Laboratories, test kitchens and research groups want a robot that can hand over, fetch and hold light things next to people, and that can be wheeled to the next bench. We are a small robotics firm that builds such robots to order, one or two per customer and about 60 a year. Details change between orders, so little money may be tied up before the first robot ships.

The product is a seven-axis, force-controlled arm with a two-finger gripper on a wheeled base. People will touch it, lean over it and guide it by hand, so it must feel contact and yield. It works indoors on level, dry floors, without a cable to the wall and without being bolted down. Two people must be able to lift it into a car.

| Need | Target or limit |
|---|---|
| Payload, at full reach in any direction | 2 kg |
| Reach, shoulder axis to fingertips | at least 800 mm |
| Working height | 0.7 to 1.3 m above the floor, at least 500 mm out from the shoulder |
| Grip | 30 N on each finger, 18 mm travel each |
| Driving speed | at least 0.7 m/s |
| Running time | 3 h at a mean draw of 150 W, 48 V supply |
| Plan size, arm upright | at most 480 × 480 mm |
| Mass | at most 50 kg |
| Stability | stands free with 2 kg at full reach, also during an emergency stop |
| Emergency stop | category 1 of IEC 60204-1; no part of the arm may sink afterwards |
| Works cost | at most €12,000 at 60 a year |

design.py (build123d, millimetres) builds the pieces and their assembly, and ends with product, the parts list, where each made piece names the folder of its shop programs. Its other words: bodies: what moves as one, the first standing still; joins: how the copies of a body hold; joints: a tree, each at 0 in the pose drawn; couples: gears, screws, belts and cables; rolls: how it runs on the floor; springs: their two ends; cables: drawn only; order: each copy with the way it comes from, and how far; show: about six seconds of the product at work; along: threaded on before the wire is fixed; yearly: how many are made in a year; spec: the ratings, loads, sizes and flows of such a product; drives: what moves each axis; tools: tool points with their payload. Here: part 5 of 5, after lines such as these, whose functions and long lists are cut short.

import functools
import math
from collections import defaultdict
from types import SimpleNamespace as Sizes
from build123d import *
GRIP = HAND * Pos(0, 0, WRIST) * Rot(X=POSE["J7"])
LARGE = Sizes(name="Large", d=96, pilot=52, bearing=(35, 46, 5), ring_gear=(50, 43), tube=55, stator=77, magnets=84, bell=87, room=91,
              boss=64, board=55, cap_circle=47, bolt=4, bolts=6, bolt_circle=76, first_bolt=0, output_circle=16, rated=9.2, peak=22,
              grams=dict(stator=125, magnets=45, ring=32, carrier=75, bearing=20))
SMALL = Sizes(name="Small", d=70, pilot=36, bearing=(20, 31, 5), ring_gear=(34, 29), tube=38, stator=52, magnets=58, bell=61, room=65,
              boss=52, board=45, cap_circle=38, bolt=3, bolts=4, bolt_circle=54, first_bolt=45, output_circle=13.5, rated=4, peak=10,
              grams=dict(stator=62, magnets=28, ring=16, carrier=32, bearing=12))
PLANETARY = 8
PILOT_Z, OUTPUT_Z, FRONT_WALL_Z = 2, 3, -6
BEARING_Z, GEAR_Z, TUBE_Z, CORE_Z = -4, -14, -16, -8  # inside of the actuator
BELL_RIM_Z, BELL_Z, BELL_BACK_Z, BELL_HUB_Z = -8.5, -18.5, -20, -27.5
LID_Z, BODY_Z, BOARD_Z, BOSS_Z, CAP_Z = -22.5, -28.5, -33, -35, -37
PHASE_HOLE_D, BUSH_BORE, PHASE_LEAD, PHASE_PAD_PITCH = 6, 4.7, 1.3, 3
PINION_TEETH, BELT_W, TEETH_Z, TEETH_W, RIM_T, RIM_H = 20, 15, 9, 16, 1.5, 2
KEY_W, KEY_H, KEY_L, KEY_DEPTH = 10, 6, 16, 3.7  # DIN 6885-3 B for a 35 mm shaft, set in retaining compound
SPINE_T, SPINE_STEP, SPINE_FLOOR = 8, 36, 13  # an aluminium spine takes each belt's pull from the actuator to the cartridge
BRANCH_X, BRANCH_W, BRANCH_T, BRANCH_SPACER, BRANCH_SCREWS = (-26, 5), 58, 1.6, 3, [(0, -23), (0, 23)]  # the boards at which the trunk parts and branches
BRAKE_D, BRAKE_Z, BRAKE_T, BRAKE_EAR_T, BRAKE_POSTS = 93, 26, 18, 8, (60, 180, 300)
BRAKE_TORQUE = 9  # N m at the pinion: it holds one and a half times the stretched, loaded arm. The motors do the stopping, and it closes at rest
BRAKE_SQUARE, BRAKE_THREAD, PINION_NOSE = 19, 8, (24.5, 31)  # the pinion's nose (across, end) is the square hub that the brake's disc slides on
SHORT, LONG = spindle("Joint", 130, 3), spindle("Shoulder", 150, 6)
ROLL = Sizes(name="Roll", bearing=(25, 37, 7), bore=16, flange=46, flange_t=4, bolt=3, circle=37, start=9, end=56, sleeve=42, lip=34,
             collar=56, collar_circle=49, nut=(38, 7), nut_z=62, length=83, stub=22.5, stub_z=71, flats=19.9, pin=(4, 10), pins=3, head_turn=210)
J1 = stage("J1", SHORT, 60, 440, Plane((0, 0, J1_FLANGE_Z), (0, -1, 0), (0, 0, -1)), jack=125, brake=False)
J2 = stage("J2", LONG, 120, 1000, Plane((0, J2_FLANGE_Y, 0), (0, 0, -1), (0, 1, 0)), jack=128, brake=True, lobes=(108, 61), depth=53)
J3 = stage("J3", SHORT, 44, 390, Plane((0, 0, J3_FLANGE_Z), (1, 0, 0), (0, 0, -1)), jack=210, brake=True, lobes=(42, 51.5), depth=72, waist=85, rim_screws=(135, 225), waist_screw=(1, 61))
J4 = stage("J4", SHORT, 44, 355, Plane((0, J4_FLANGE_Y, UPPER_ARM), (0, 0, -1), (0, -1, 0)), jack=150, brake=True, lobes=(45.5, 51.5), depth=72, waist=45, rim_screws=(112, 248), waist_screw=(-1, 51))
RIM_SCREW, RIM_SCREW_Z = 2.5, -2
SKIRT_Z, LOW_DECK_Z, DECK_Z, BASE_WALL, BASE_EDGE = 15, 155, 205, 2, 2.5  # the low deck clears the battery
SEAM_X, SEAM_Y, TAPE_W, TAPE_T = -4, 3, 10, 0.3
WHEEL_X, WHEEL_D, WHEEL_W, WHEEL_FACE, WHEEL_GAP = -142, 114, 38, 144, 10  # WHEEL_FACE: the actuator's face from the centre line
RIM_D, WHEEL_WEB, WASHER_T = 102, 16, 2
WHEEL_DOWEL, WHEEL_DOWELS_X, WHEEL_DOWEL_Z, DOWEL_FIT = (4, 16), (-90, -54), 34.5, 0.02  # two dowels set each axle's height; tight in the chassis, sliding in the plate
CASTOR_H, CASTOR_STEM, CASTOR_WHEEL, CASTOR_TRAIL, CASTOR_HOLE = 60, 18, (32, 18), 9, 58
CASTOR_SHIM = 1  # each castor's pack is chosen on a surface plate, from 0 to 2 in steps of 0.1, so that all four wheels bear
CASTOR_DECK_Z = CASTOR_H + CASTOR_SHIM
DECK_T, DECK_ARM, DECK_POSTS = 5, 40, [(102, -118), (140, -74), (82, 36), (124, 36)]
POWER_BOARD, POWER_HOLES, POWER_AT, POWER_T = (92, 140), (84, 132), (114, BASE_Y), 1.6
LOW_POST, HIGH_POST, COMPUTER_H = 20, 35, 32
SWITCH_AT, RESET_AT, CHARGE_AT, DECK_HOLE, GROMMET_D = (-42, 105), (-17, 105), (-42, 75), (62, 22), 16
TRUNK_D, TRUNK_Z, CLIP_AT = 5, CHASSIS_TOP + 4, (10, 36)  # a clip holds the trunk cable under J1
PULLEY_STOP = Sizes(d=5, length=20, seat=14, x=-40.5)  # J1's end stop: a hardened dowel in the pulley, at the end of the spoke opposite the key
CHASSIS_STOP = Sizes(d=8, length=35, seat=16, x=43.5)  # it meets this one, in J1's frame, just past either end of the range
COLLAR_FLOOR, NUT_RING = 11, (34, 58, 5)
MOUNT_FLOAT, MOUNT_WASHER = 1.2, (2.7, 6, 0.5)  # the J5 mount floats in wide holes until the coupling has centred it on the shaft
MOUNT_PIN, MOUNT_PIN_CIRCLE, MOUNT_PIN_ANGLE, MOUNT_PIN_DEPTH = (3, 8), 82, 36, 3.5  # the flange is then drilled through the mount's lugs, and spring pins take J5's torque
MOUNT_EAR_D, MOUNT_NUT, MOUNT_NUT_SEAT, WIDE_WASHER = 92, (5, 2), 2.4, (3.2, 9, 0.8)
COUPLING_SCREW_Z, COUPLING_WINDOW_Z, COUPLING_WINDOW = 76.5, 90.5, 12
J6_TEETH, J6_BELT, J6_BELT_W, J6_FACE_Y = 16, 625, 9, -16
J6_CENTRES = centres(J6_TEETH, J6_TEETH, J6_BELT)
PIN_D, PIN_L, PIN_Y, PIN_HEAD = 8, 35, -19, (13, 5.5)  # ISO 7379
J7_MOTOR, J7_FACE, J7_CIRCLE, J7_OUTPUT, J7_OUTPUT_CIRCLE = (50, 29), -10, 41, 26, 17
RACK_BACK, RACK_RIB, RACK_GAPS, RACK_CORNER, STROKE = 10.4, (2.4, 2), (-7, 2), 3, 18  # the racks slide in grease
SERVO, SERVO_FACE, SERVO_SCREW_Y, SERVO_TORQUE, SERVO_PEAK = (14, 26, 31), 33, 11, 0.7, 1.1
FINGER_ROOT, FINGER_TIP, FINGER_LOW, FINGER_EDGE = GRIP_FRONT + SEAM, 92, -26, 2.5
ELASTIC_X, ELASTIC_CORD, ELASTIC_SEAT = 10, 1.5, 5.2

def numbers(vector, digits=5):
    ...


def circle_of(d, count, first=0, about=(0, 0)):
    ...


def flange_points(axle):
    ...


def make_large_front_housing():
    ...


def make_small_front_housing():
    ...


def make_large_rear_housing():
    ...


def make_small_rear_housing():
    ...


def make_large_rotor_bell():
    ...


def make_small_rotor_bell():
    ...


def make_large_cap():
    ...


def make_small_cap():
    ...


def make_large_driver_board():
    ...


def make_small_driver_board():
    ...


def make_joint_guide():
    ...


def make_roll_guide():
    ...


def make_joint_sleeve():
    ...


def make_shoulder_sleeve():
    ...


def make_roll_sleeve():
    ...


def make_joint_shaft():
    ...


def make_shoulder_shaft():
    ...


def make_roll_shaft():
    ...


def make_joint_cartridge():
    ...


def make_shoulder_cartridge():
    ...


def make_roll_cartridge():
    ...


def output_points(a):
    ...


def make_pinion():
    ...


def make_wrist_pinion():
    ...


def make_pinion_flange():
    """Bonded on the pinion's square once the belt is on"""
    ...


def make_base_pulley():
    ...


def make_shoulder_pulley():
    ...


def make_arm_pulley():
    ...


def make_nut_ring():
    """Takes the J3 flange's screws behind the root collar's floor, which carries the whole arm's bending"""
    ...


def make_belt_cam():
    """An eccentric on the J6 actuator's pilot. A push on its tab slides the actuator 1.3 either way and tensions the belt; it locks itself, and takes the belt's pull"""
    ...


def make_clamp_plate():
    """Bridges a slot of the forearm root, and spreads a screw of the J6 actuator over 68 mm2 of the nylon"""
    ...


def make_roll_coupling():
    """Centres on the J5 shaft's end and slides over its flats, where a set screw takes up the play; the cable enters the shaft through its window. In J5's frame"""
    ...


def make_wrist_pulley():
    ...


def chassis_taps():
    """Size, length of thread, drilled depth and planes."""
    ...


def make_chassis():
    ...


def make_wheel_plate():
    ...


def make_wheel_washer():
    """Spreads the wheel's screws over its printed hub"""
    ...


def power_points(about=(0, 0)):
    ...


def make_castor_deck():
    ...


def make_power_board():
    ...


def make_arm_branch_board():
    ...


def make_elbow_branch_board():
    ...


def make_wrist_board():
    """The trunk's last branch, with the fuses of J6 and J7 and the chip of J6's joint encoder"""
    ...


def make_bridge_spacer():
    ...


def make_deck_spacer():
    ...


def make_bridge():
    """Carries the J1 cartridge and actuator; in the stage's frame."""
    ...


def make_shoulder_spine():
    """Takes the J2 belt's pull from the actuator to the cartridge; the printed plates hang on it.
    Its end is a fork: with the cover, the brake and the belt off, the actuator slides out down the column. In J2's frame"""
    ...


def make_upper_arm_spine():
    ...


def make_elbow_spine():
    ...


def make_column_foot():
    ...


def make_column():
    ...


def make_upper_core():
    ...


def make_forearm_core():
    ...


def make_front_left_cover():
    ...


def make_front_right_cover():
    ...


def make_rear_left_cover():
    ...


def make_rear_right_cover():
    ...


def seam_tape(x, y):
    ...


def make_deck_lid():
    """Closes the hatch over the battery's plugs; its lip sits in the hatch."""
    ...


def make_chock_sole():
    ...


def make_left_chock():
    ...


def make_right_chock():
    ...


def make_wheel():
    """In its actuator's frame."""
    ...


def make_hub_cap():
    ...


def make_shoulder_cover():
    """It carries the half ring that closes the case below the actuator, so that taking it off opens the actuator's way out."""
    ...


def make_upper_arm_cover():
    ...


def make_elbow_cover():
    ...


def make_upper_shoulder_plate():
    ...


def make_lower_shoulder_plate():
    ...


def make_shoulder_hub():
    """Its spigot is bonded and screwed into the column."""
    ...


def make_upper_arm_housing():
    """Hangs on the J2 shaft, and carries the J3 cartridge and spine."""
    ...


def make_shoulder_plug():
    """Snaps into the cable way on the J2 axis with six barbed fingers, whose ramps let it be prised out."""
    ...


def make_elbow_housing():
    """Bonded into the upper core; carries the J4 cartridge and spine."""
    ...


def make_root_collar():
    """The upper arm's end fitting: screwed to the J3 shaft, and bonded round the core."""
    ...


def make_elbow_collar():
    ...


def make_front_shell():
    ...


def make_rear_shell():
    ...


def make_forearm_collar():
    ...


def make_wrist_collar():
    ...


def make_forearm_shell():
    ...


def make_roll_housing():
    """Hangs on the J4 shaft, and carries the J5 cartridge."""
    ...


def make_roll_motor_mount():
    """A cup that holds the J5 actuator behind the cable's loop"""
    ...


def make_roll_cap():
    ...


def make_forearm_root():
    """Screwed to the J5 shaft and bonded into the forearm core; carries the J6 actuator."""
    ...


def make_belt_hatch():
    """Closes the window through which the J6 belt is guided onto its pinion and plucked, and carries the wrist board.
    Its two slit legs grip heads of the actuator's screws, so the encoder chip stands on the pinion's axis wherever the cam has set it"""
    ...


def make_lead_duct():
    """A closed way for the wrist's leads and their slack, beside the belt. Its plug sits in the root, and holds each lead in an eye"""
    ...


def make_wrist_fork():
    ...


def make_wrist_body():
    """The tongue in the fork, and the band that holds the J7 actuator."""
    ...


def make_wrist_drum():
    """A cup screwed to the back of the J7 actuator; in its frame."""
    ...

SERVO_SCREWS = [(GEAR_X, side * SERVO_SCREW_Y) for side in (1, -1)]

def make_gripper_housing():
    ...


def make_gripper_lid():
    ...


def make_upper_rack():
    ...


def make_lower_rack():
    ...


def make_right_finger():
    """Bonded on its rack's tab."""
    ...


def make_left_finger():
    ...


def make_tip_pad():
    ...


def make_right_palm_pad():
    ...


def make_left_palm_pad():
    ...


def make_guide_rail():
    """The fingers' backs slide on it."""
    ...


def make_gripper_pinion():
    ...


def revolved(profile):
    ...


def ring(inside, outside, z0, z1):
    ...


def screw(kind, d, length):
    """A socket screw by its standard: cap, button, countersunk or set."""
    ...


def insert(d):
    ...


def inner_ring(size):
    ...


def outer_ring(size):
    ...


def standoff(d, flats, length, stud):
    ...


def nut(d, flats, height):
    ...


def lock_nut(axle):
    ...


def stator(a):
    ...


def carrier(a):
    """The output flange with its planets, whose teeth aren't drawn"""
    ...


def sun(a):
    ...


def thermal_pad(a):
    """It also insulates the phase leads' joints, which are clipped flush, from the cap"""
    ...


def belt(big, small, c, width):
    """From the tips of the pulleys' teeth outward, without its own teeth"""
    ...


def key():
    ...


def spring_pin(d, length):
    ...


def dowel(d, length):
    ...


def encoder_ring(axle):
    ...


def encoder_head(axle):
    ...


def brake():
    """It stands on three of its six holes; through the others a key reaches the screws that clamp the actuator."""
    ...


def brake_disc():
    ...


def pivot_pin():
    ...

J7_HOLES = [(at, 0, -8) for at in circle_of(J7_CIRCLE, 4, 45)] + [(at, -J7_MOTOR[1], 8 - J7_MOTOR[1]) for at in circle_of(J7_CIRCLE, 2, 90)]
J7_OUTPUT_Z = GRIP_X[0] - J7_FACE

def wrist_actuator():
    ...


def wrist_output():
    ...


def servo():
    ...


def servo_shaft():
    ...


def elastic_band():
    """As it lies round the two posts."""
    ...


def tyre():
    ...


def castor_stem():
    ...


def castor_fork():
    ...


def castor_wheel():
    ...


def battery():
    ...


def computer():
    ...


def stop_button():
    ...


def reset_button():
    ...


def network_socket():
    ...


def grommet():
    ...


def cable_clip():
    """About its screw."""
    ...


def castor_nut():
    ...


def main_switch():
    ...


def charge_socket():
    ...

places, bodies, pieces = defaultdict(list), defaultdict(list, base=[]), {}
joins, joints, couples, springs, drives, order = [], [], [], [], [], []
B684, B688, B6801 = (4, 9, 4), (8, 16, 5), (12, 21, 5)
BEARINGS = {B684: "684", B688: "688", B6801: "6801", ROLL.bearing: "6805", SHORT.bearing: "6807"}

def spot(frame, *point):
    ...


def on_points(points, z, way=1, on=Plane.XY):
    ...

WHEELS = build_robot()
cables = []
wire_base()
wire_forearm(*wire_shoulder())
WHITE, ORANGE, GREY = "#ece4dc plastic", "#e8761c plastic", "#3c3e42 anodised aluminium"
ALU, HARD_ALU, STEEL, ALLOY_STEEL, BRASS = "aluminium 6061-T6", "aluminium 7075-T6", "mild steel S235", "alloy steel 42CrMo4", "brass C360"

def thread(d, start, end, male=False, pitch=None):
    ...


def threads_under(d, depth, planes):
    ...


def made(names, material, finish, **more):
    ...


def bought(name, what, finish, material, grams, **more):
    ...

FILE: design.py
made("Front left cover, Front right cover, Rear left cover, Rear right cover, Deck lid, Hub cap, Wheel", "PA12", WHITE)
made("Left chock, Right chock", "PETG", WHITE)
made("Shoulder hub, Upper shoulder plate, Lower shoulder plate, Shoulder cover, Upper arm housing, Shoulder plug, Upper arm cover, Front shell, Rear shell", "PA12", WHITE)
made("Elbow housing, Elbow cover, Roll housing, Roll motor mount, Roll cap, Forearm root, Belt hatch, Lead duct, Forearm shell, Wrist fork, Joint guide, Roll guide", "PA12", WHITE)
made("Wrist body, Wrist drum, Gripper housing, Gripper lid, Left finger, Right finger", "PA12", WHITE)
made("Root collar, Elbow collar, Forearm collar, Wrist collar", "PA12", ORANGE)
made("Tip pad, Left palm pad, Right palm pad, Chock sole", "rubber", "black rubber")
made("Guide rail", STEEL, "blackened steel")
made("Gripper pinion", BRASS, "nickel")
made("Upper rack, Lower rack", ALLOY_STEEL, "blackened steel")
made("Column, Upper core, Forearm core, Joint cartridge, Shoulder cartridge, Roll cartridge, Bridge spacer, Deck spacer", ALU, "aluminium")
made("Pinion, Wrist pinion, Base pulley, Shoulder pulley, Arm pulley, Wrist pulley", HARD_ALU, "aluminium")
made("Wheel plate, Wheel washer, Belt cam, Clamp plate", STEEL, "zinc steel")
made("Nut ring", STEEL, "zinc steel", threads=threads_under(SHORT.bolt, NUT_RING[2], on_points(flange_points(SHORT), NUT_RING[2])))
made("Upper arm spine, Elbow spine", ALU, "#e4e0dc anodised aluminium")
made("Power board, Arm branch board, Elbow branch board, Wrist board", "FR4", "green")
made("Castor deck", STEEL, "zinc steel", threads=threads_under(3, DECK_T, on_points(power_points(POWER_AT), CASTOR_DECK_Z + DECK_T)))
made("Chassis", STEEL, "zinc steel", threads=[t for d, length, _, planes in chassis_taps() for t in threads_under(d, length, planes)])
made("Bridge, Column foot, Shoulder spine, Roll coupling, Pinion flange", ALU, "aluminium")
for s in (SHORT, LONG, ROLL):
    made(f"{s.name} sleeve", ALU, "aluminium")
    made(f"{s.name} shaft", HARD_ALU, "aluminium", threads=[thread(s.bearing[0], (0, 0, s.stub_z if s is ROLL else s.length), (0, 0, s.nut_z), True, 1.5)])
for a in (LARGE, SMALL):
    grams, gears = a.grams, f"planetary gear set {PLANETARY}:1, ring {a.ring_gear[0]} mm, hardened and ground steel, {a.peak} N m peak"
    motor, roller = f"frameless outer-rotor motor {a.magnets} x 10, 48 V, {a.rated / PLANETARY:.2f} N m rated", "crossed roller bearing {}x{}x{}".format(*a.bearing)
    made(f"{a.name} front housing, {a.name} rear housing", ALU, GREY)
    made(f"{a.name} rotor bell", HARD_ALU, "aluminium")
    made(f"{a.name} cap", ALU, "#e4e0dc anodised aluminium")
    made(f"{a.name} driver board", "FR4", "green")
    bought(f"{a.name} stator", motor, "copper", "electrical steel M270-35A", grams["stator"])
    bought(f"{a.name} magnet ring", motor, "blackened steel", "steel", grams["magnets"])
    bought(f"{a.name} ring gear", gears, "steel", "steel", grams["ring"])
    bought(f"{a.name} planet carrier", gears, "steel", "steel", grams["carrier"], threads=threads_under(a.bolt, 3 * a.bolt, on_points(output_points(a), OUTPUT_Z)))
    bought(f"{a.name} sun shaft", gears, "steel", "steel", 6)
    bought(f"{a.name} thermal pad", f"thermal gap pad {a.board - 1} x 1", "grey rubber", "silicone", 3)
    for part, share in (("inner", 0.35), ("outer", 0.65)):
        bought(f"Crossed roller bearing {a.bearing[0]} {part} ring", roller, "steel", "bearing steel 100Cr6", round(share * grams["bearing"]))
for size, code in BEARINGS.items():
    for part, grams in (("inner", 10), ("outer", 19)):
        pieces[f"Bearing {code} {part} ring"] = {"bought": f"BEARING {code}"}
        if size == SHORT.bearing:
            bought(f"Bearing {code} {part} ring", "thin-section ball bearing 6807-ZZ 35x47x7", "steel", "bearing steel 100Cr6", grams)
for name, length, width in [*((j.name, j.belt, BELT_W) for j in (J1, J2, J3, J4)), ("J6", J6_BELT, J6_BELT_W)]:
    bought(f"{name} belt", f"timing belt HTD {length}-5M-{width}, high-power grade, aramid cord", "black rubber", "rubber", round(length * width / 250))
for s, grams in ((SHORT, 62), (ROLL, 30)):
    bought(f"Lock nut M{s.bearing[0]}", f"self-locking slotted shaft nut M{s.bearing[0]}x1.5", "steel", "steel", grams, threads=[thread(s.bearing[0], (0, 0, 0), (0, 0, s.nut[1]), pitch=1.5)])
for d, length in (SHORT.pin, ROLL.pin, MOUNT_PIN):
    bought(f"Spring pin {d}x{length}", f"spring pin ISO 8752 {d}x{length}", "blackened steel", "spring steel", round(d * d * length / 250, 1))
for s in (PULLEY_STOP, CHASSIS_STOP):
    bought(f"Stop pin {s.d}x{s.length}", f"hardened dowel pin ISO 8734 A {s.d}x{s.length}", "steel", "bearing steel 100Cr6", round(s.d * s.d * s.length / 162, 1))
for name, d, length, stud in (("Low", 3, LOW_POST, 5), ("High", 3, HIGH_POST, 6)):
    bought(f"{name} standoff", f"hexagon standoff M{d} x {length}, male-female", "zinc steel", "steel", round(length * d / 14), threads=[thread(d, (0, 0, 0), (0, 0, -stud), True), thread(d, (0, 0, length), (0, 0, length - 2.5 * d))])
pieces["Encoder magnet"] = {"bought": "MAGNET 6x2.5"}  # magnetised across its diameter
pieces.update({"Washer M2.5": {"bought": "ISO7089 M2.5"}, "Castor nut": {"bought": "ISO7040 M8"}, "Main switch": {"bought": "SWITCH rocker"}, "Charge socket": {"bought": "JACK 5.5x2.1"}})
pieces.update({"Nut M2.5": {"bought": "ISO4032 M2.5"}, "Dowel pin": {"bought": "ISO2338 {}x{}".format(*WHEEL_DOWEL)}})
for name in ("Countersunk screw M2x8", "Countersunk screw M3x12", "Cap screw M3x25", "Cap screw M2x6"):  # bright on the caps and hub caps, and not magnetic round J6's encoder
    pieces[name].update(material="stainless steel 316", finish="stainless steel")
bought("Wide washer M3", "large washer ISO 7093 M3, 3.2 x 9 x 0.8", "zinc steel", "steel", 0.35)
bought("Castor shim", f"shim rings DIN 988 8 x 14, a pack of {CASTOR_SHIM} mm as drawn", "steel", "steel", 0.8)
bought("Board spacer", f"plain spacer 6 x 3.2 x {BRANCH_SPACER}", "zinc steel", "steel", 0.5)
bought("Lead bush", f"rubber grommet bush {PHASE_HOLE_D} x {BUSH_BORE} x 6", "black rubber", "rubber", 0.1)
bought("Brake spacer", f"plain spacer 8 x 4.3 x {BRAKE_Z - SPINE_T}", "zinc steel", "steel", 5)
bought("Window bush", f"rubber grommet bush {COUPLING_WINDOW} x 8 x 5", "black rubber", "rubber", 0.4)
bought("Deck grommet", f"slit rubber grommet for a {GROMMET_D} mm hole in {BASE_WALL} mm", "black rubber", "rubber", 0.5)
bought("Cable clip", f"nylon P-clip for {TRUNK_D} mm cable, M4", "black plastic", "PA6", 1)
bought("Network socket", "RJ45 coupler with a mounting flange", "black plastic", "ABS", 12)
bought("Button nut", "panel nut M22x1", "black plastic", "PA6", 2, threads=[thread(22, (0, 0, 0), (0, 0, 4), pitch=1)])
bought("Socket nut", "panel nut M8x1", "zinc steel", "steel", 1, threads=[thread(8, (0, 0, 0), (0, 0, 2.5), pitch=1)])
bought("Key", f"parallel key DIN 6885-3 B {KEY_W}x{KEY_H}x{KEY_L}", "steel", "steel C45", 7.5)
for name, s, grams in (("Encoder", SHORT, 22), ("Roll encoder", ROLL, 14)):
    bought(f"{name} ring", f"magnetic code ring, {s.bearing[0]} mm bore, absolute, 19 bit", "blackened steel", "steel", grams)
    bought(f"{name} head", f"read head of an absolute ring encoder of {s.bearing[0]} mm bore, SPI, 3.3 V 0.3 W", "green", "FR4", 4)
bought("Reset button", "push button 12 mm, normally open, 24 V 2 A", "#2a5db0 plastic", "PC", 6, threads=[thread(12, (0, 0, 0), (0, 0, -9), True, 1)])
bought("Reset nut", "panel nut M12x1", "zinc steel", "steel", 1.5, threads=[thread(12, (0, 0, 0), (0, 0, 2.5), pitch=1)])
BRAKE_UNIT = f"thin spring-applied holding brake {BRAKE_TORQUE} N m, 48 V 11 W, for a {BRAKE_SQUARE} mm square hub, closing in 30 ms on a 30 V clamp"
bought("Brake", BRAKE_UNIT, "blackened steel", "steel", 500, threads=threads_under(3, BRAKE_THREAD, on_points(BRANCH_SCREWS, BRAKE_Z + BRAKE_T)))
bought("Brake disc", BRAKE_UNIT, "blackened steel", "steel", 40)
bought("Pivot pin", f"shoulder screw ISO 7379 {PIN_D}x{PIN_L} M6", "blackened steel", "steel", 20, threads=[thread(6, (0, 0, -PIN_L), (0, 0, -PIN_L - 8.5), True)])
J7_UNIT, SERVO_UNIT, CASTOR = "brushless planetary actuator 50 x 34, 36:1, 3 N m, 48 V 60 W, CAN driver and encoder", f"micro servo {SERVO_TORQUE} N m, 12 V 8 W, CAN", "swivel castor 32 x 18 with M8 stem, 40 kg"
bought("Wrist actuator", J7_UNIT, GREY, ALU, 170, threads=[thread(3, (*at, z0), (*at, z1)) for at, z0, z1 in J7_HOLES])
bought("Wrist actuator output", J7_UNIT, "steel", "steel", 25, threads=threads_under(3, 7, on_points(circle_of(J7_OUTPUT_CIRCLE, 4, 45), J7_OUTPUT_Z)))
bought("Gripper servo", SERVO_UNIT, "black plastic", ALU, 30, threads=threads_under(2, 8, on_points(SERVO_SCREWS, SERVO_FACE)))
bought("Gripper servo shaft", SERVO_UNIT, "steel", "steel", 2)
bought("Elastic band", f"elastic band, round rubber cord {ELASTIC_CORD} mm, 24 mm across when free, 0.05 N/mm", "#e6dcb4 rubber", "rubber NR", 0.2)
bought("Tyre", f"polyurethane tyre {WHEEL_D} x {RIM_D} x {WHEEL_W}", "#9a7b55 rubber", "TPU", 92)
bought("Castor stem", CASTOR, "zinc steel", "steel", 45, threads=[thread(8, (0, 0, CASTOR_H), (0, 0, CASTOR_H + CASTOR_STEM), True)])
bought("Castor fork", CASTOR, "zinc steel", "steel", 60)
bought("Castor wheel", CASTOR, "grey rubber", "TPU", 17)
bought("Battery", "lithium-ion battery 48 V 12 Ah, 30 A, in a flanged case, with protection board, thermistor and a 3 A fuse in its charge port", "#26303c plastic", "ABS", 2900)
bought("Computer", "fanless computer 12 V 25 W with CAN, three analogue inputs, a watchdog output and Wi-Fi", "dark grey paint", ALU, 380)
bought("Stop button", "emergency stop button 22 mm, two normally closed contacts 24 V 3 A", "#c0281e plastic", "PC", 30, threads=[thread(22, (0, 0, 0), (0, 0, -14), True, 1)])
for name in ("Side tape", "Front tape", "Rear tape"):
    bought(name, f"PVC adhesive tape {TAPE_W} mm", "#ddd0c4 plastic", "PVC", 1, flexible=True)


def placed(piece, shape):
    return [place * shape for place in places[piece]]


if __name__ == "__main__":
    assembly = Compound(children=[
        *placed("Chassis", make_chassis()),  # Chassis
        *placed("Deck spacer", make_deck_spacer()),  # Deck spacer
        *placed("Castor deck", make_castor_deck()),  # Castor deck
        *placed("Power board", make_power_board()),  # Power board
        *placed("Wheel plate", make_wheel_plate()),  # Wheel plate
        *placed("Large front housing", make_large_front_housing()),  # Large front housing
        *placed("Large rotor bell", make_large_rotor_bell()),  # Large rotor bell
        *placed("Large rear housing", make_large_rear_housing()),  # Large rear housing
        *placed("Large driver board", make_large_driver_board()),  # Large driver board
        *placed("Large cap", make_large_cap()),  # Large cap
        *placed("Wheel", make_wheel()),  # Wheel
        *placed("Wheel washer", make_wheel_washer()),  # Wheel washer
        *placed("Hub cap", make_hub_cap()),  # Hub cap
        *placed("Bridge spacer", make_bridge_spacer()),  # Bridge spacer
        *placed("Column foot", make_column_foot()),  # Column foot
        *placed("Joint shaft", make_joint_shaft()),  # Joint shaft
        *placed("Column", make_column()),  # Column
        *placed("Bridge", make_bridge()),  # Bridge
        *placed("Joint cartridge", make_joint_cartridge()),  # Joint cartridge
        *placed("Joint sleeve", make_joint_sleeve()),  # Joint sleeve
        *placed("Pinion", make_pinion()),  # Pinion
        *placed("Pinion flange", make_pinion_flange()),  # Pinion flange
        *placed("Base pulley", make_base_pulley()),  # Base pulley
        *placed("Wrist body", make_wrist_body()),  # Wrist body
        *placed("Wrist pulley", make_wrist_pulley()),  # Wrist pulley
        *placed("Wrist drum", make_wrist_drum()),  # Wrist drum
        *placed("Gripper housing", make_gripper_housing()),  # Gripper housing
        *placed("Upper rack", make_upper_rack()),  # Upper rack
        *placed("Lower rack", make_lower_rack()),  # Lower rack
        *placed("Right finger", make_right_finger()),  # Right finger
        *placed("Tip pad", make_tip_pad()),  # Tip pad
        *placed("Right palm pad", make_right_palm_pad()),  # Right palm pad
        *placed("Left palm pad", make_left_palm_pad()),  # Left palm pad
        *placed("Left finger", make_left_finger()),  # Left finger
        *placed("Gripper pinion", make_gripper_pinion()),  # Gripper pinion
        *placed("Guide rail", make_guide_rail()),  # Guide rail
        *placed("Gripper lid", make_gripper_lid()),  # Gripper lid
        *placed("Forearm root", make_forearm_root()),  # Forearm root
        *placed("Roll shaft", make_roll_shaft()),  # Roll shaft
        *placed("Forearm core", make_forearm_core()),  # Forearm core
        *placed("Forearm collar", make_forearm_collar()),  # Forearm collar
        *placed("Forearm shell", make_forearm_shell()),  # Forearm shell
        *placed("Wrist collar", make_wrist_collar()),  # Wrist collar
        *placed("Wrist fork", make_wrist_fork()),  # Wrist fork
        *placed("Roll housing", make_roll_housing()),  # Roll housing
        *placed("Roll cartridge", make_roll_cartridge()),  # Roll cartridge
        *placed("Roll sleeve", make_roll_sleeve()),  # Roll sleeve
        *placed("Small front housing", make_small_front_housing()),  # Small front housing
        *placed("Small rotor bell", make_small_rotor_bell()),  # Small rotor bell
        *placed("Small rear housing", make_small_rear_housing()),  # Small rear housing
        *placed("Small driver board", make_small_driver_board()),  # Small driver board
        *placed("Small cap", make_small_cap()),  # Small cap
        *placed("Roll coupling", make_roll_coupling()),  # Roll coupling
        *placed("Roll motor mount", make_roll_motor_mount()),  # Roll motor mount
        *placed("Roll cap", make_roll_cap()),  # Roll cap
        *placed("Wrist pinion", make_wrist_pinion()),  # Wrist pinion
        *placed("Belt cam", make_belt_cam()),  # Belt cam
        *placed("Belt hatch", make_belt_hatch()),  # Belt hatch
        *placed("Clamp plate", make_clamp_plate()),  # Clamp plate
        *placed("Lead duct", make_lead_duct()),  # Lead duct
        *placed("Wrist board", make_wrist_board()),  # Wrist board
        *placed("Arm branch board", make_arm_branch_board()),  # Arm branch board
        *placed("Elbow branch board", make_elbow_branch_board()),  # Elbow branch board
        *placed("Root collar", make_root_collar()),  # Root collar
        *placed("Upper core", make_upper_core()),  # Upper core
        *placed("Front shell", make_front_shell()),  # Front shell
        *placed("Rear shell", make_rear_shell()),  # Rear shell
        *placed("Elbow collar", make_elbow_collar()),  # Elbow collar
        *placed("Elbow housing", make_elbow_housing()),  # Elbow housing
        *placed("Elbow spine", make_elbow_spine()),  # Elbow spine
        *placed("Upper arm spine", make_upper_arm_spine()),  # Upper arm spine
        *placed("Nut ring", make_nut_ring()),  # Nut ring
        *placed("Joint guide", make_joint_guide()),  # Joint guide
        *placed("Roll guide", make_roll_guide()),  # Roll guide
        *placed("Arm pulley", make_arm_pulley()),  # Arm pulley
        *placed("Elbow cover", make_elbow_cover()),  # Elbow cover
        *placed("Upper arm housing", make_upper_arm_housing()),  # Upper arm housing
        *placed("Upper arm cover", make_upper_arm_cover()),  # Upper arm cover
        *placed("Shoulder shaft", make_shoulder_shaft()),  # Shoulder shaft
        *placed("Shoulder plug", make_shoulder_plug()),  # Shoulder plug
        *placed("Shoulder hub", make_shoulder_hub()),  # Shoulder hub
        *placed("Shoulder spine", make_shoulder_spine()),  # Shoulder spine
        *placed("Upper shoulder plate", make_upper_shoulder_plate()),  # Upper shoulder plate
        *placed("Lower shoulder plate", make_lower_shoulder_plate()),  # Lower shoulder plate
        *placed("Shoulder cartridge", make_shoulder_cartridge()),  # Shoulder cartridge
        *placed("Shoulder sleeve", make_shoulder_sleeve()),  # Shoulder sleeve
        *placed("Shoulder pulley", make_shoulder_pulley()),  # Shoulder pulley
        *placed("Shoulder cover", make_shoulder_cover()),  # Shoulder cover
        *placed("Front left cover", make_front_left_cover()),  # Front left cover
        *placed("Front right cover", make_front_right_cover()),  # Front right cover
        *placed("Rear left cover", make_rear_left_cover()),  # Rear left cover
        *placed("Rear right cover", make_rear_right_cover()),  # Rear right cover
        *placed("Deck lid", make_deck_lid()),  # Deck lid
        *placed("Left chock", make_left_chock()),  # Left chock
        *placed("Right chock", make_right_chock()),  # Right chock
        *placed("Chock sole", make_chock_sole()),  # Chock sole
        *placed("Castor stem", castor_stem()),  # Castor stem
        *placed("Castor fork", castor_fork()),  # Castor fork
        *placed("Castor wheel", castor_wheel()),  # Castor wheel
        *placed("Castor nut", castor_nut()),  # Castor nut
        *placed("Low standoff", standoff(3, 5.5, LOW_POST, 5)),  # Low standoff
        *placed("High standoff", standoff(3, 5.5, HIGH_POST, 6)),  # High standoff
        *placed("Computer", computer()),  # Computer
        *placed("Crossed roller bearing 35 inner ring", inner_ring(LARGE.bearing)),  # Crossed roller bearing 35 inner ring
        *placed("Crossed roller bearing 35 outer ring", outer_ring(LARGE.bearing)),  # Crossed roller bearing 35 outer ring
        *placed("Large planet carrier", carrier(LARGE)),  # Large planet carrier
        *placed("Bearing 684 inner ring", inner_ring(B684)),  # Bearing 684 inner ring
        *placed("Bearing 684 outer ring", outer_ring(B684)),  # Bearing 684 outer ring
        *placed("Large ring gear", ring(LARGE.ring_gear[1], LARGE.ring_gear[0] - 0.04, GEAR_Z, BEARING_Z)),  # Large ring gear

        *placed("Large stator", stator(LARGE)),  # Large stator
        *placed("Large magnet ring", ring(LARGE.stator + 1, LARGE.magnets, BELL_Z, BELL_RIM_Z)),  # Large magnet ring
        *placed("Large sun shaft", sun(LARGE)),  # Large sun shaft
        *placed("Encoder magnet", revolved([(0, 0), (3, 0, 0.2), (3, 2.5, 0.2), (0, 2.5)])),  # Encoder magnet
        *placed("Bearing 6801 inner ring", inner_ring(B6801)),  # Bearing 6801 inner ring
        *placed("Bearing 6801 outer ring", outer_ring(B6801)),  # Bearing 6801 outer ring
        *placed("Lead bush", ring(BUSH_BORE, PHASE_HOLE_D - 0.04, BODY_Z, LID_Z)),  # Lead bush
        *placed("Large thermal pad", thermal_pad(LARGE)),  # Large thermal pad
        *placed("Tyre", tyre()),  # Tyre
        *placed("Battery", battery()),  # Battery
        *placed("Cable clip", cable_clip()),  # Cable clip
        *placed("Bearing 6807 inner ring", inner_ring(SHORT.bearing)),  # Bearing 6807 inner ring
        *placed("Bearing 6807 outer ring", outer_ring(SHORT.bearing)),  # Bearing 6807 outer ring
        *placed("Encoder head", encoder_head(SHORT)),  # Encoder head
        *placed("Encoder ring", encoder_ring(SHORT)),  # Encoder ring
        *placed("Roll encoder head", encoder_head(ROLL)),  # Roll encoder head
        *placed("Roll encoder ring", encoder_ring(ROLL)),  # Roll encoder ring
        *placed("Board spacer", ring(3.2, 6, 0, BRANCH_SPACER)),  # Board spacer
        *placed("Castor shim", ring(8.1, 14, 0, CASTOR_SHIM)),  # Castor shim
        *placed("Dowel pin", dowel(*WHEEL_DOWEL)),  # Dowel pin
        *placed("Stop pin 5x20", dowel(PULLEY_STOP.d, PULLEY_STOP.length)),  # Stop pin 5x20
        *placed("Stop pin 8x35", dowel(CHASSIS_STOP.d, CHASSIS_STOP.length)),  # Stop pin 8x35
        *placed("Nut M2.5", nut(RIM_SCREW, *MOUNT_NUT)),  # Nut M2.5
        *placed("Wide washer M3", ring(*WIDE_WASHER[:2], 0, WIDE_WASHER[2])),  # Wide washer M3
        *placed("Spring pin 3x8", spring_pin(*MOUNT_PIN)),  # Spring pin 3x8
        *placed("Spring pin 5x14", spring_pin(*SHORT.pin)),  # Spring pin 5x14
        *placed("Spring pin 4x10", spring_pin(*ROLL.pin)),  # Spring pin 4x10
        *placed("Washer M2.5", ring(*MOUNT_WASHER[:2], 0, MOUNT_WASHER[2])),  # Washer M2.5
        *placed("Reset button", reset_button()),  # Reset button
        *placed("Reset nut", nut(12, 14, 2.5)),  # Reset nut
        *placed("Key", key()),  # Key
        *placed("Lock nut M35", lock_nut(SHORT)),  # Lock nut M35
        *placed("J1 belt", belt(J1.teeth, PINION_TEETH, J1.c, BELT_W)),  # J1 belt
        *placed("Bearing 688 inner ring", inner_ring(B688)),  # Bearing 688 inner ring
        *placed("Bearing 688 outer ring", outer_ring(B688)),  # Bearing 688 outer ring
        *placed("Wrist actuator", wrist_actuator()),  # Wrist actuator
        *placed("Wrist actuator output", wrist_output()),  # Wrist actuator output
        *placed("Elastic band", elastic_band()),  # Elastic band
        *placed("Gripper servo", servo()),  # Gripper servo
        *placed("Gripper servo shaft", servo_shaft()),  # Gripper servo shaft
        *placed("J6 belt", belt(J6_TEETH, J6_TEETH, J6_CENTRES, J6_BELT_W)),  # J6 belt
        *placed("Pivot pin", pivot_pin()),  # Pivot pin
        *placed("Bearing 6805 inner ring", inner_ring(ROLL.bearing)),  # Bearing 6805 inner ring
        *placed("Bearing 6805 outer ring", outer_ring(ROLL.bearing)),  # Bearing 6805 outer ring
        *placed("Lock nut M25", lock_nut(ROLL)),  # Lock nut M25
        *placed("Crossed roller bearing 20 inner ring", inner_ring(SMALL.bearing)),  # Crossed roller bearing 20 inner ring
        *placed("Crossed roller bearing 20 outer ring", outer_ring(SMALL.bearing)),  # Crossed roller bearing 20 outer ring
        *placed("Small planet carrier", carrier(SMALL)),  # Small planet carrier
        *placed("Small ring gear", ring(SMALL.ring_gear[1], SMALL.ring_gear[0] - 0.04, GEAR_Z, BEARING_Z)),  # Small ring gear
        *placed("Small stator", stator(SMALL)),  # Small stator
        *placed("Small magnet ring", ring(SMALL.stator + 1, SMALL.magnets, BELL_Z, BELL_RIM_Z)),  # Small magnet ring
        *placed("Small sun shaft", sun(SMALL)),  # Small sun shaft
        *placed("Small thermal pad", thermal_pad(SMALL)),  # Small thermal pad
        *placed("Window bush", ring(8, COUPLING_WINDOW - 0.04, -5, 0)),  # Window bush
        *placed("J4 belt", belt(J4.teeth, PINION_TEETH, J4.c, BELT_W)),  # J4 belt
        *placed("Brake spacer", ring(4.3, 8, 0, BRAKE_Z - SPINE_T)),  # Brake spacer
        *placed("Brake", brake()),  # Brake
        *placed("Brake disc", brake_disc()),  # Brake disc
        *placed("J3 belt", belt(J3.teeth, PINION_TEETH, J3.c, BELT_W)),  # J3 belt
        *placed("J2 belt", belt(J2.teeth, PINION_TEETH, J2.c, BELT_W)),  # J2 belt
        *placed("Main switch", main_switch()),  # Main switch
        *placed("Charge socket", charge_socket()),  # Charge socket
        *placed("Socket nut", nut(8, 11, 2.5)),  # Socket nut
        *placed("Network socket", network_socket()),  # Network socket
        *placed("Stop button", stop_button()),  # Stop button
        *placed("Button nut", nut(22, 27, 4)),  # Button nut
        *placed("Deck grommet", grommet()),  # Deck grommet
        *placed("Side tape", seam_tape((SEAM_X - 2, SEAM_X - 2 + TAPE_W), (-300, SEAM_Y))),  # Side tape
        *placed("Front tape", seam_tape((-300, SEAM_X), (-TAPE_W / 2, TAPE_W / 2))),  # Front tape
        *placed("Rear tape", seam_tape((SEAM_X, 300), (-TAPE_W / 2, TAPE_W / 2))),  # Rear tape
        *placed("Button screw M2.5x8", screw("ISO7380", 2.5, 8)),  # Button screw M2.5x8
        *placed("Button screw M3x12", screw("ISO7380", 3, 12)),  # Button screw M3x12
        *placed("Button screw M4x12", screw("ISO7380", 4, 12)),  # Button screw M4x12
        *placed("Button screw M4x14", screw("ISO7380", 4, 14)),  # Button screw M4x14
        *placed("Button screw M4x16", screw("ISO7380", 4, 16)),  # Button screw M4x16
        *placed("Button screw M4x8", screw("ISO7380", 4, 8)),  # Button screw M4x8
        *placed("Button screw M5x10", screw("ISO7380", 5, 10)),  # Button screw M5x10
        *placed("Cap screw M2.5x8", screw("ISO4762", 2.5, 8)),  # Cap screw M2.5x8
        *placed("Cap screw M2x6", screw("ISO4762", 2, 6)),  # Cap screw M2x6
        *placed("Cap screw M3x10", screw("ISO4762", 3, 10)),  # Cap screw M3x10
        *placed("Cap screw M3x12", screw("ISO4762", 3, 12)),  # Cap screw M3x12
        *placed("Cap screw M3x14", screw("ISO4762", 3, 14)),  # Cap screw M3x14
        *placed("Cap screw M3x25", screw("ISO4762", 3, 25)),  # Cap screw M3x25
        *placed("Cap screw M3x8", screw("ISO4762", 3, 8)),  # Cap screw M3x8
        *placed("Cap screw M4x12", screw("ISO4762", 4, 12)),  # Cap screw M4x12
        *placed("Cap screw M4x20", screw("ISO4762", 4, 20)),  # Cap screw M4x20
        *placed("Cap screw M4x35", screw("ISO4762", 4, 35)),  # Cap screw M4x35
        *placed("Cap screw M4x40", screw("ISO4762", 4, 40)),  # Cap screw M4x40
        *placed("Cap screw M5x12", screw("ISO4762", 5, 12)),  # Cap screw M5x12
        *placed("Cap screw M6x16", screw("ISO4762", 6, 16)),  # Cap screw M6x16
        *placed("Cap screw M8x35", screw("ISO4762", 8, 35)),  # Cap screw M8x35
        *placed("Cap screw M8x70", screw("ISO4762", 8, 70)),  # Cap screw M8x70
        *placed("Countersunk screw M2.5x20", screw("ISO10642", 2.5, 20)),  # Countersunk screw M2.5x20
        *placed("Countersunk screw M2.5x6", screw("ISO10642", 2.5, 6)),  # Countersunk screw M2.5x6
        *placed("Countersunk screw M2.5x8", screw("ISO10642", 2.5, 8)),  # Countersunk screw M2.5x8
        *placed("Countersunk screw M2x6", screw("ISO10642", 2, 6)),  # Countersunk screw M2x6
        *placed("Countersunk screw M2x8", screw("ISO10642", 2, 8)),  # Countersunk screw M2x8
        *placed("Countersunk screw M3x10", screw("ISO10642", 3, 10)),  # Countersunk screw M3x10
        *placed("Countersunk screw M3x12", screw("ISO10642", 3, 12)),  # Countersunk screw M3x12
        *placed("Countersunk screw M3x8", screw("ISO10642", 3, 8)),  # Countersunk screw M3x8
        *placed("Insert M2", insert(2)),  # Insert M2
        *placed("Insert M2.5", insert(2.5)),  # Insert M2.5
        *placed("Insert M3", insert(3)),  # Insert M3
        *placed("Insert M4", insert(4)),  # Insert M4
        *placed("Insert M5", insert(5)),  # Insert M5
        *placed("Insert M6", insert(6)),  # Insert M6
        *placed("Set screw M3x12", screw("ISO4026", 3, 12)),  # Set screw M3x12
        *placed("Set screw M4x6", screw("ISO4026", 4, 6)),  # Set screw M4x6
    ])

SHOW = [
    {"move": {"left chock": 75, "right chock": 75}, "seconds": 0.4},
    {"move": {"roll": 250}, "seconds": 1},
    {"move": {"J1": 35, "J2": -50, "J4": 45, "J6": -30, "J7": -50, "gripper": 170}, "seconds": 1.4},
    {"move": {"J2": -62, "J4": 52, "J6": -10}, "seconds": 0.7},
    {"move": {"gripper": 60}, "seconds": 0.5},
    {"move": {"J1": -70, "J2": -20, "J3": 30, "J4": 30, "J5": -80, "J6": 30, "J7": -110}, "seconds": 1.5},
    {"move": {"gripper": 170}, "seconds": 0.4},
    {"move": {"J1": 0, "J2": 0, "J3": 0, "J4": 0, "J5": 0, "J6": 0, "J7": 0, "gripper": 0}, "seconds": 1.2},
]
PAYLOAD, GRIP_FORCE = 2, 30  # kg, and N on each finger
TOOL_POINT = numbers(spot(GRIP, FINGER_LOW, 0, FINGER_TIP - 8), 1)

product = {
    "name": "Seven-axis force-controlled arm on a wheeled base",
    "yearly": 60,
    "pieces": pieces,
    "bodies": dict(bodies),
    "joins": joins,
    "joints": joints,
    "couples": couples,
    "springs": springs,
    "drives": drives,
    "tools": [{"on": "Gripper housing-1", "at": TOOL_POINT, "payload_kg": PAYLOAD}],
    "rolls": {"along": [-1, 0, 0], "wheels": WHEELS + [["left castor wheel", "Castor wheel-1"], ["right castor wheel", "Castor wheel-2"]]},
    "cables": cables,
    "order": order,
    "show": SHOW,
    "spec": {"grams": 41500, "volts": 48, "watts": 150, "run_hours": 3,
             "work": [{"drive": "gripper", "by": "motor", "out": "right finger", "travel": STROKE, "newtons": GRIP_FORCE, "rated": 1000 * SERVO_TORQUE}],
             "loads": [{"on": "Right finger-1", "newtons": 10 * PAYLOAD, "way": [0, 0, -1], "at": TOOL_POINT}]},
}
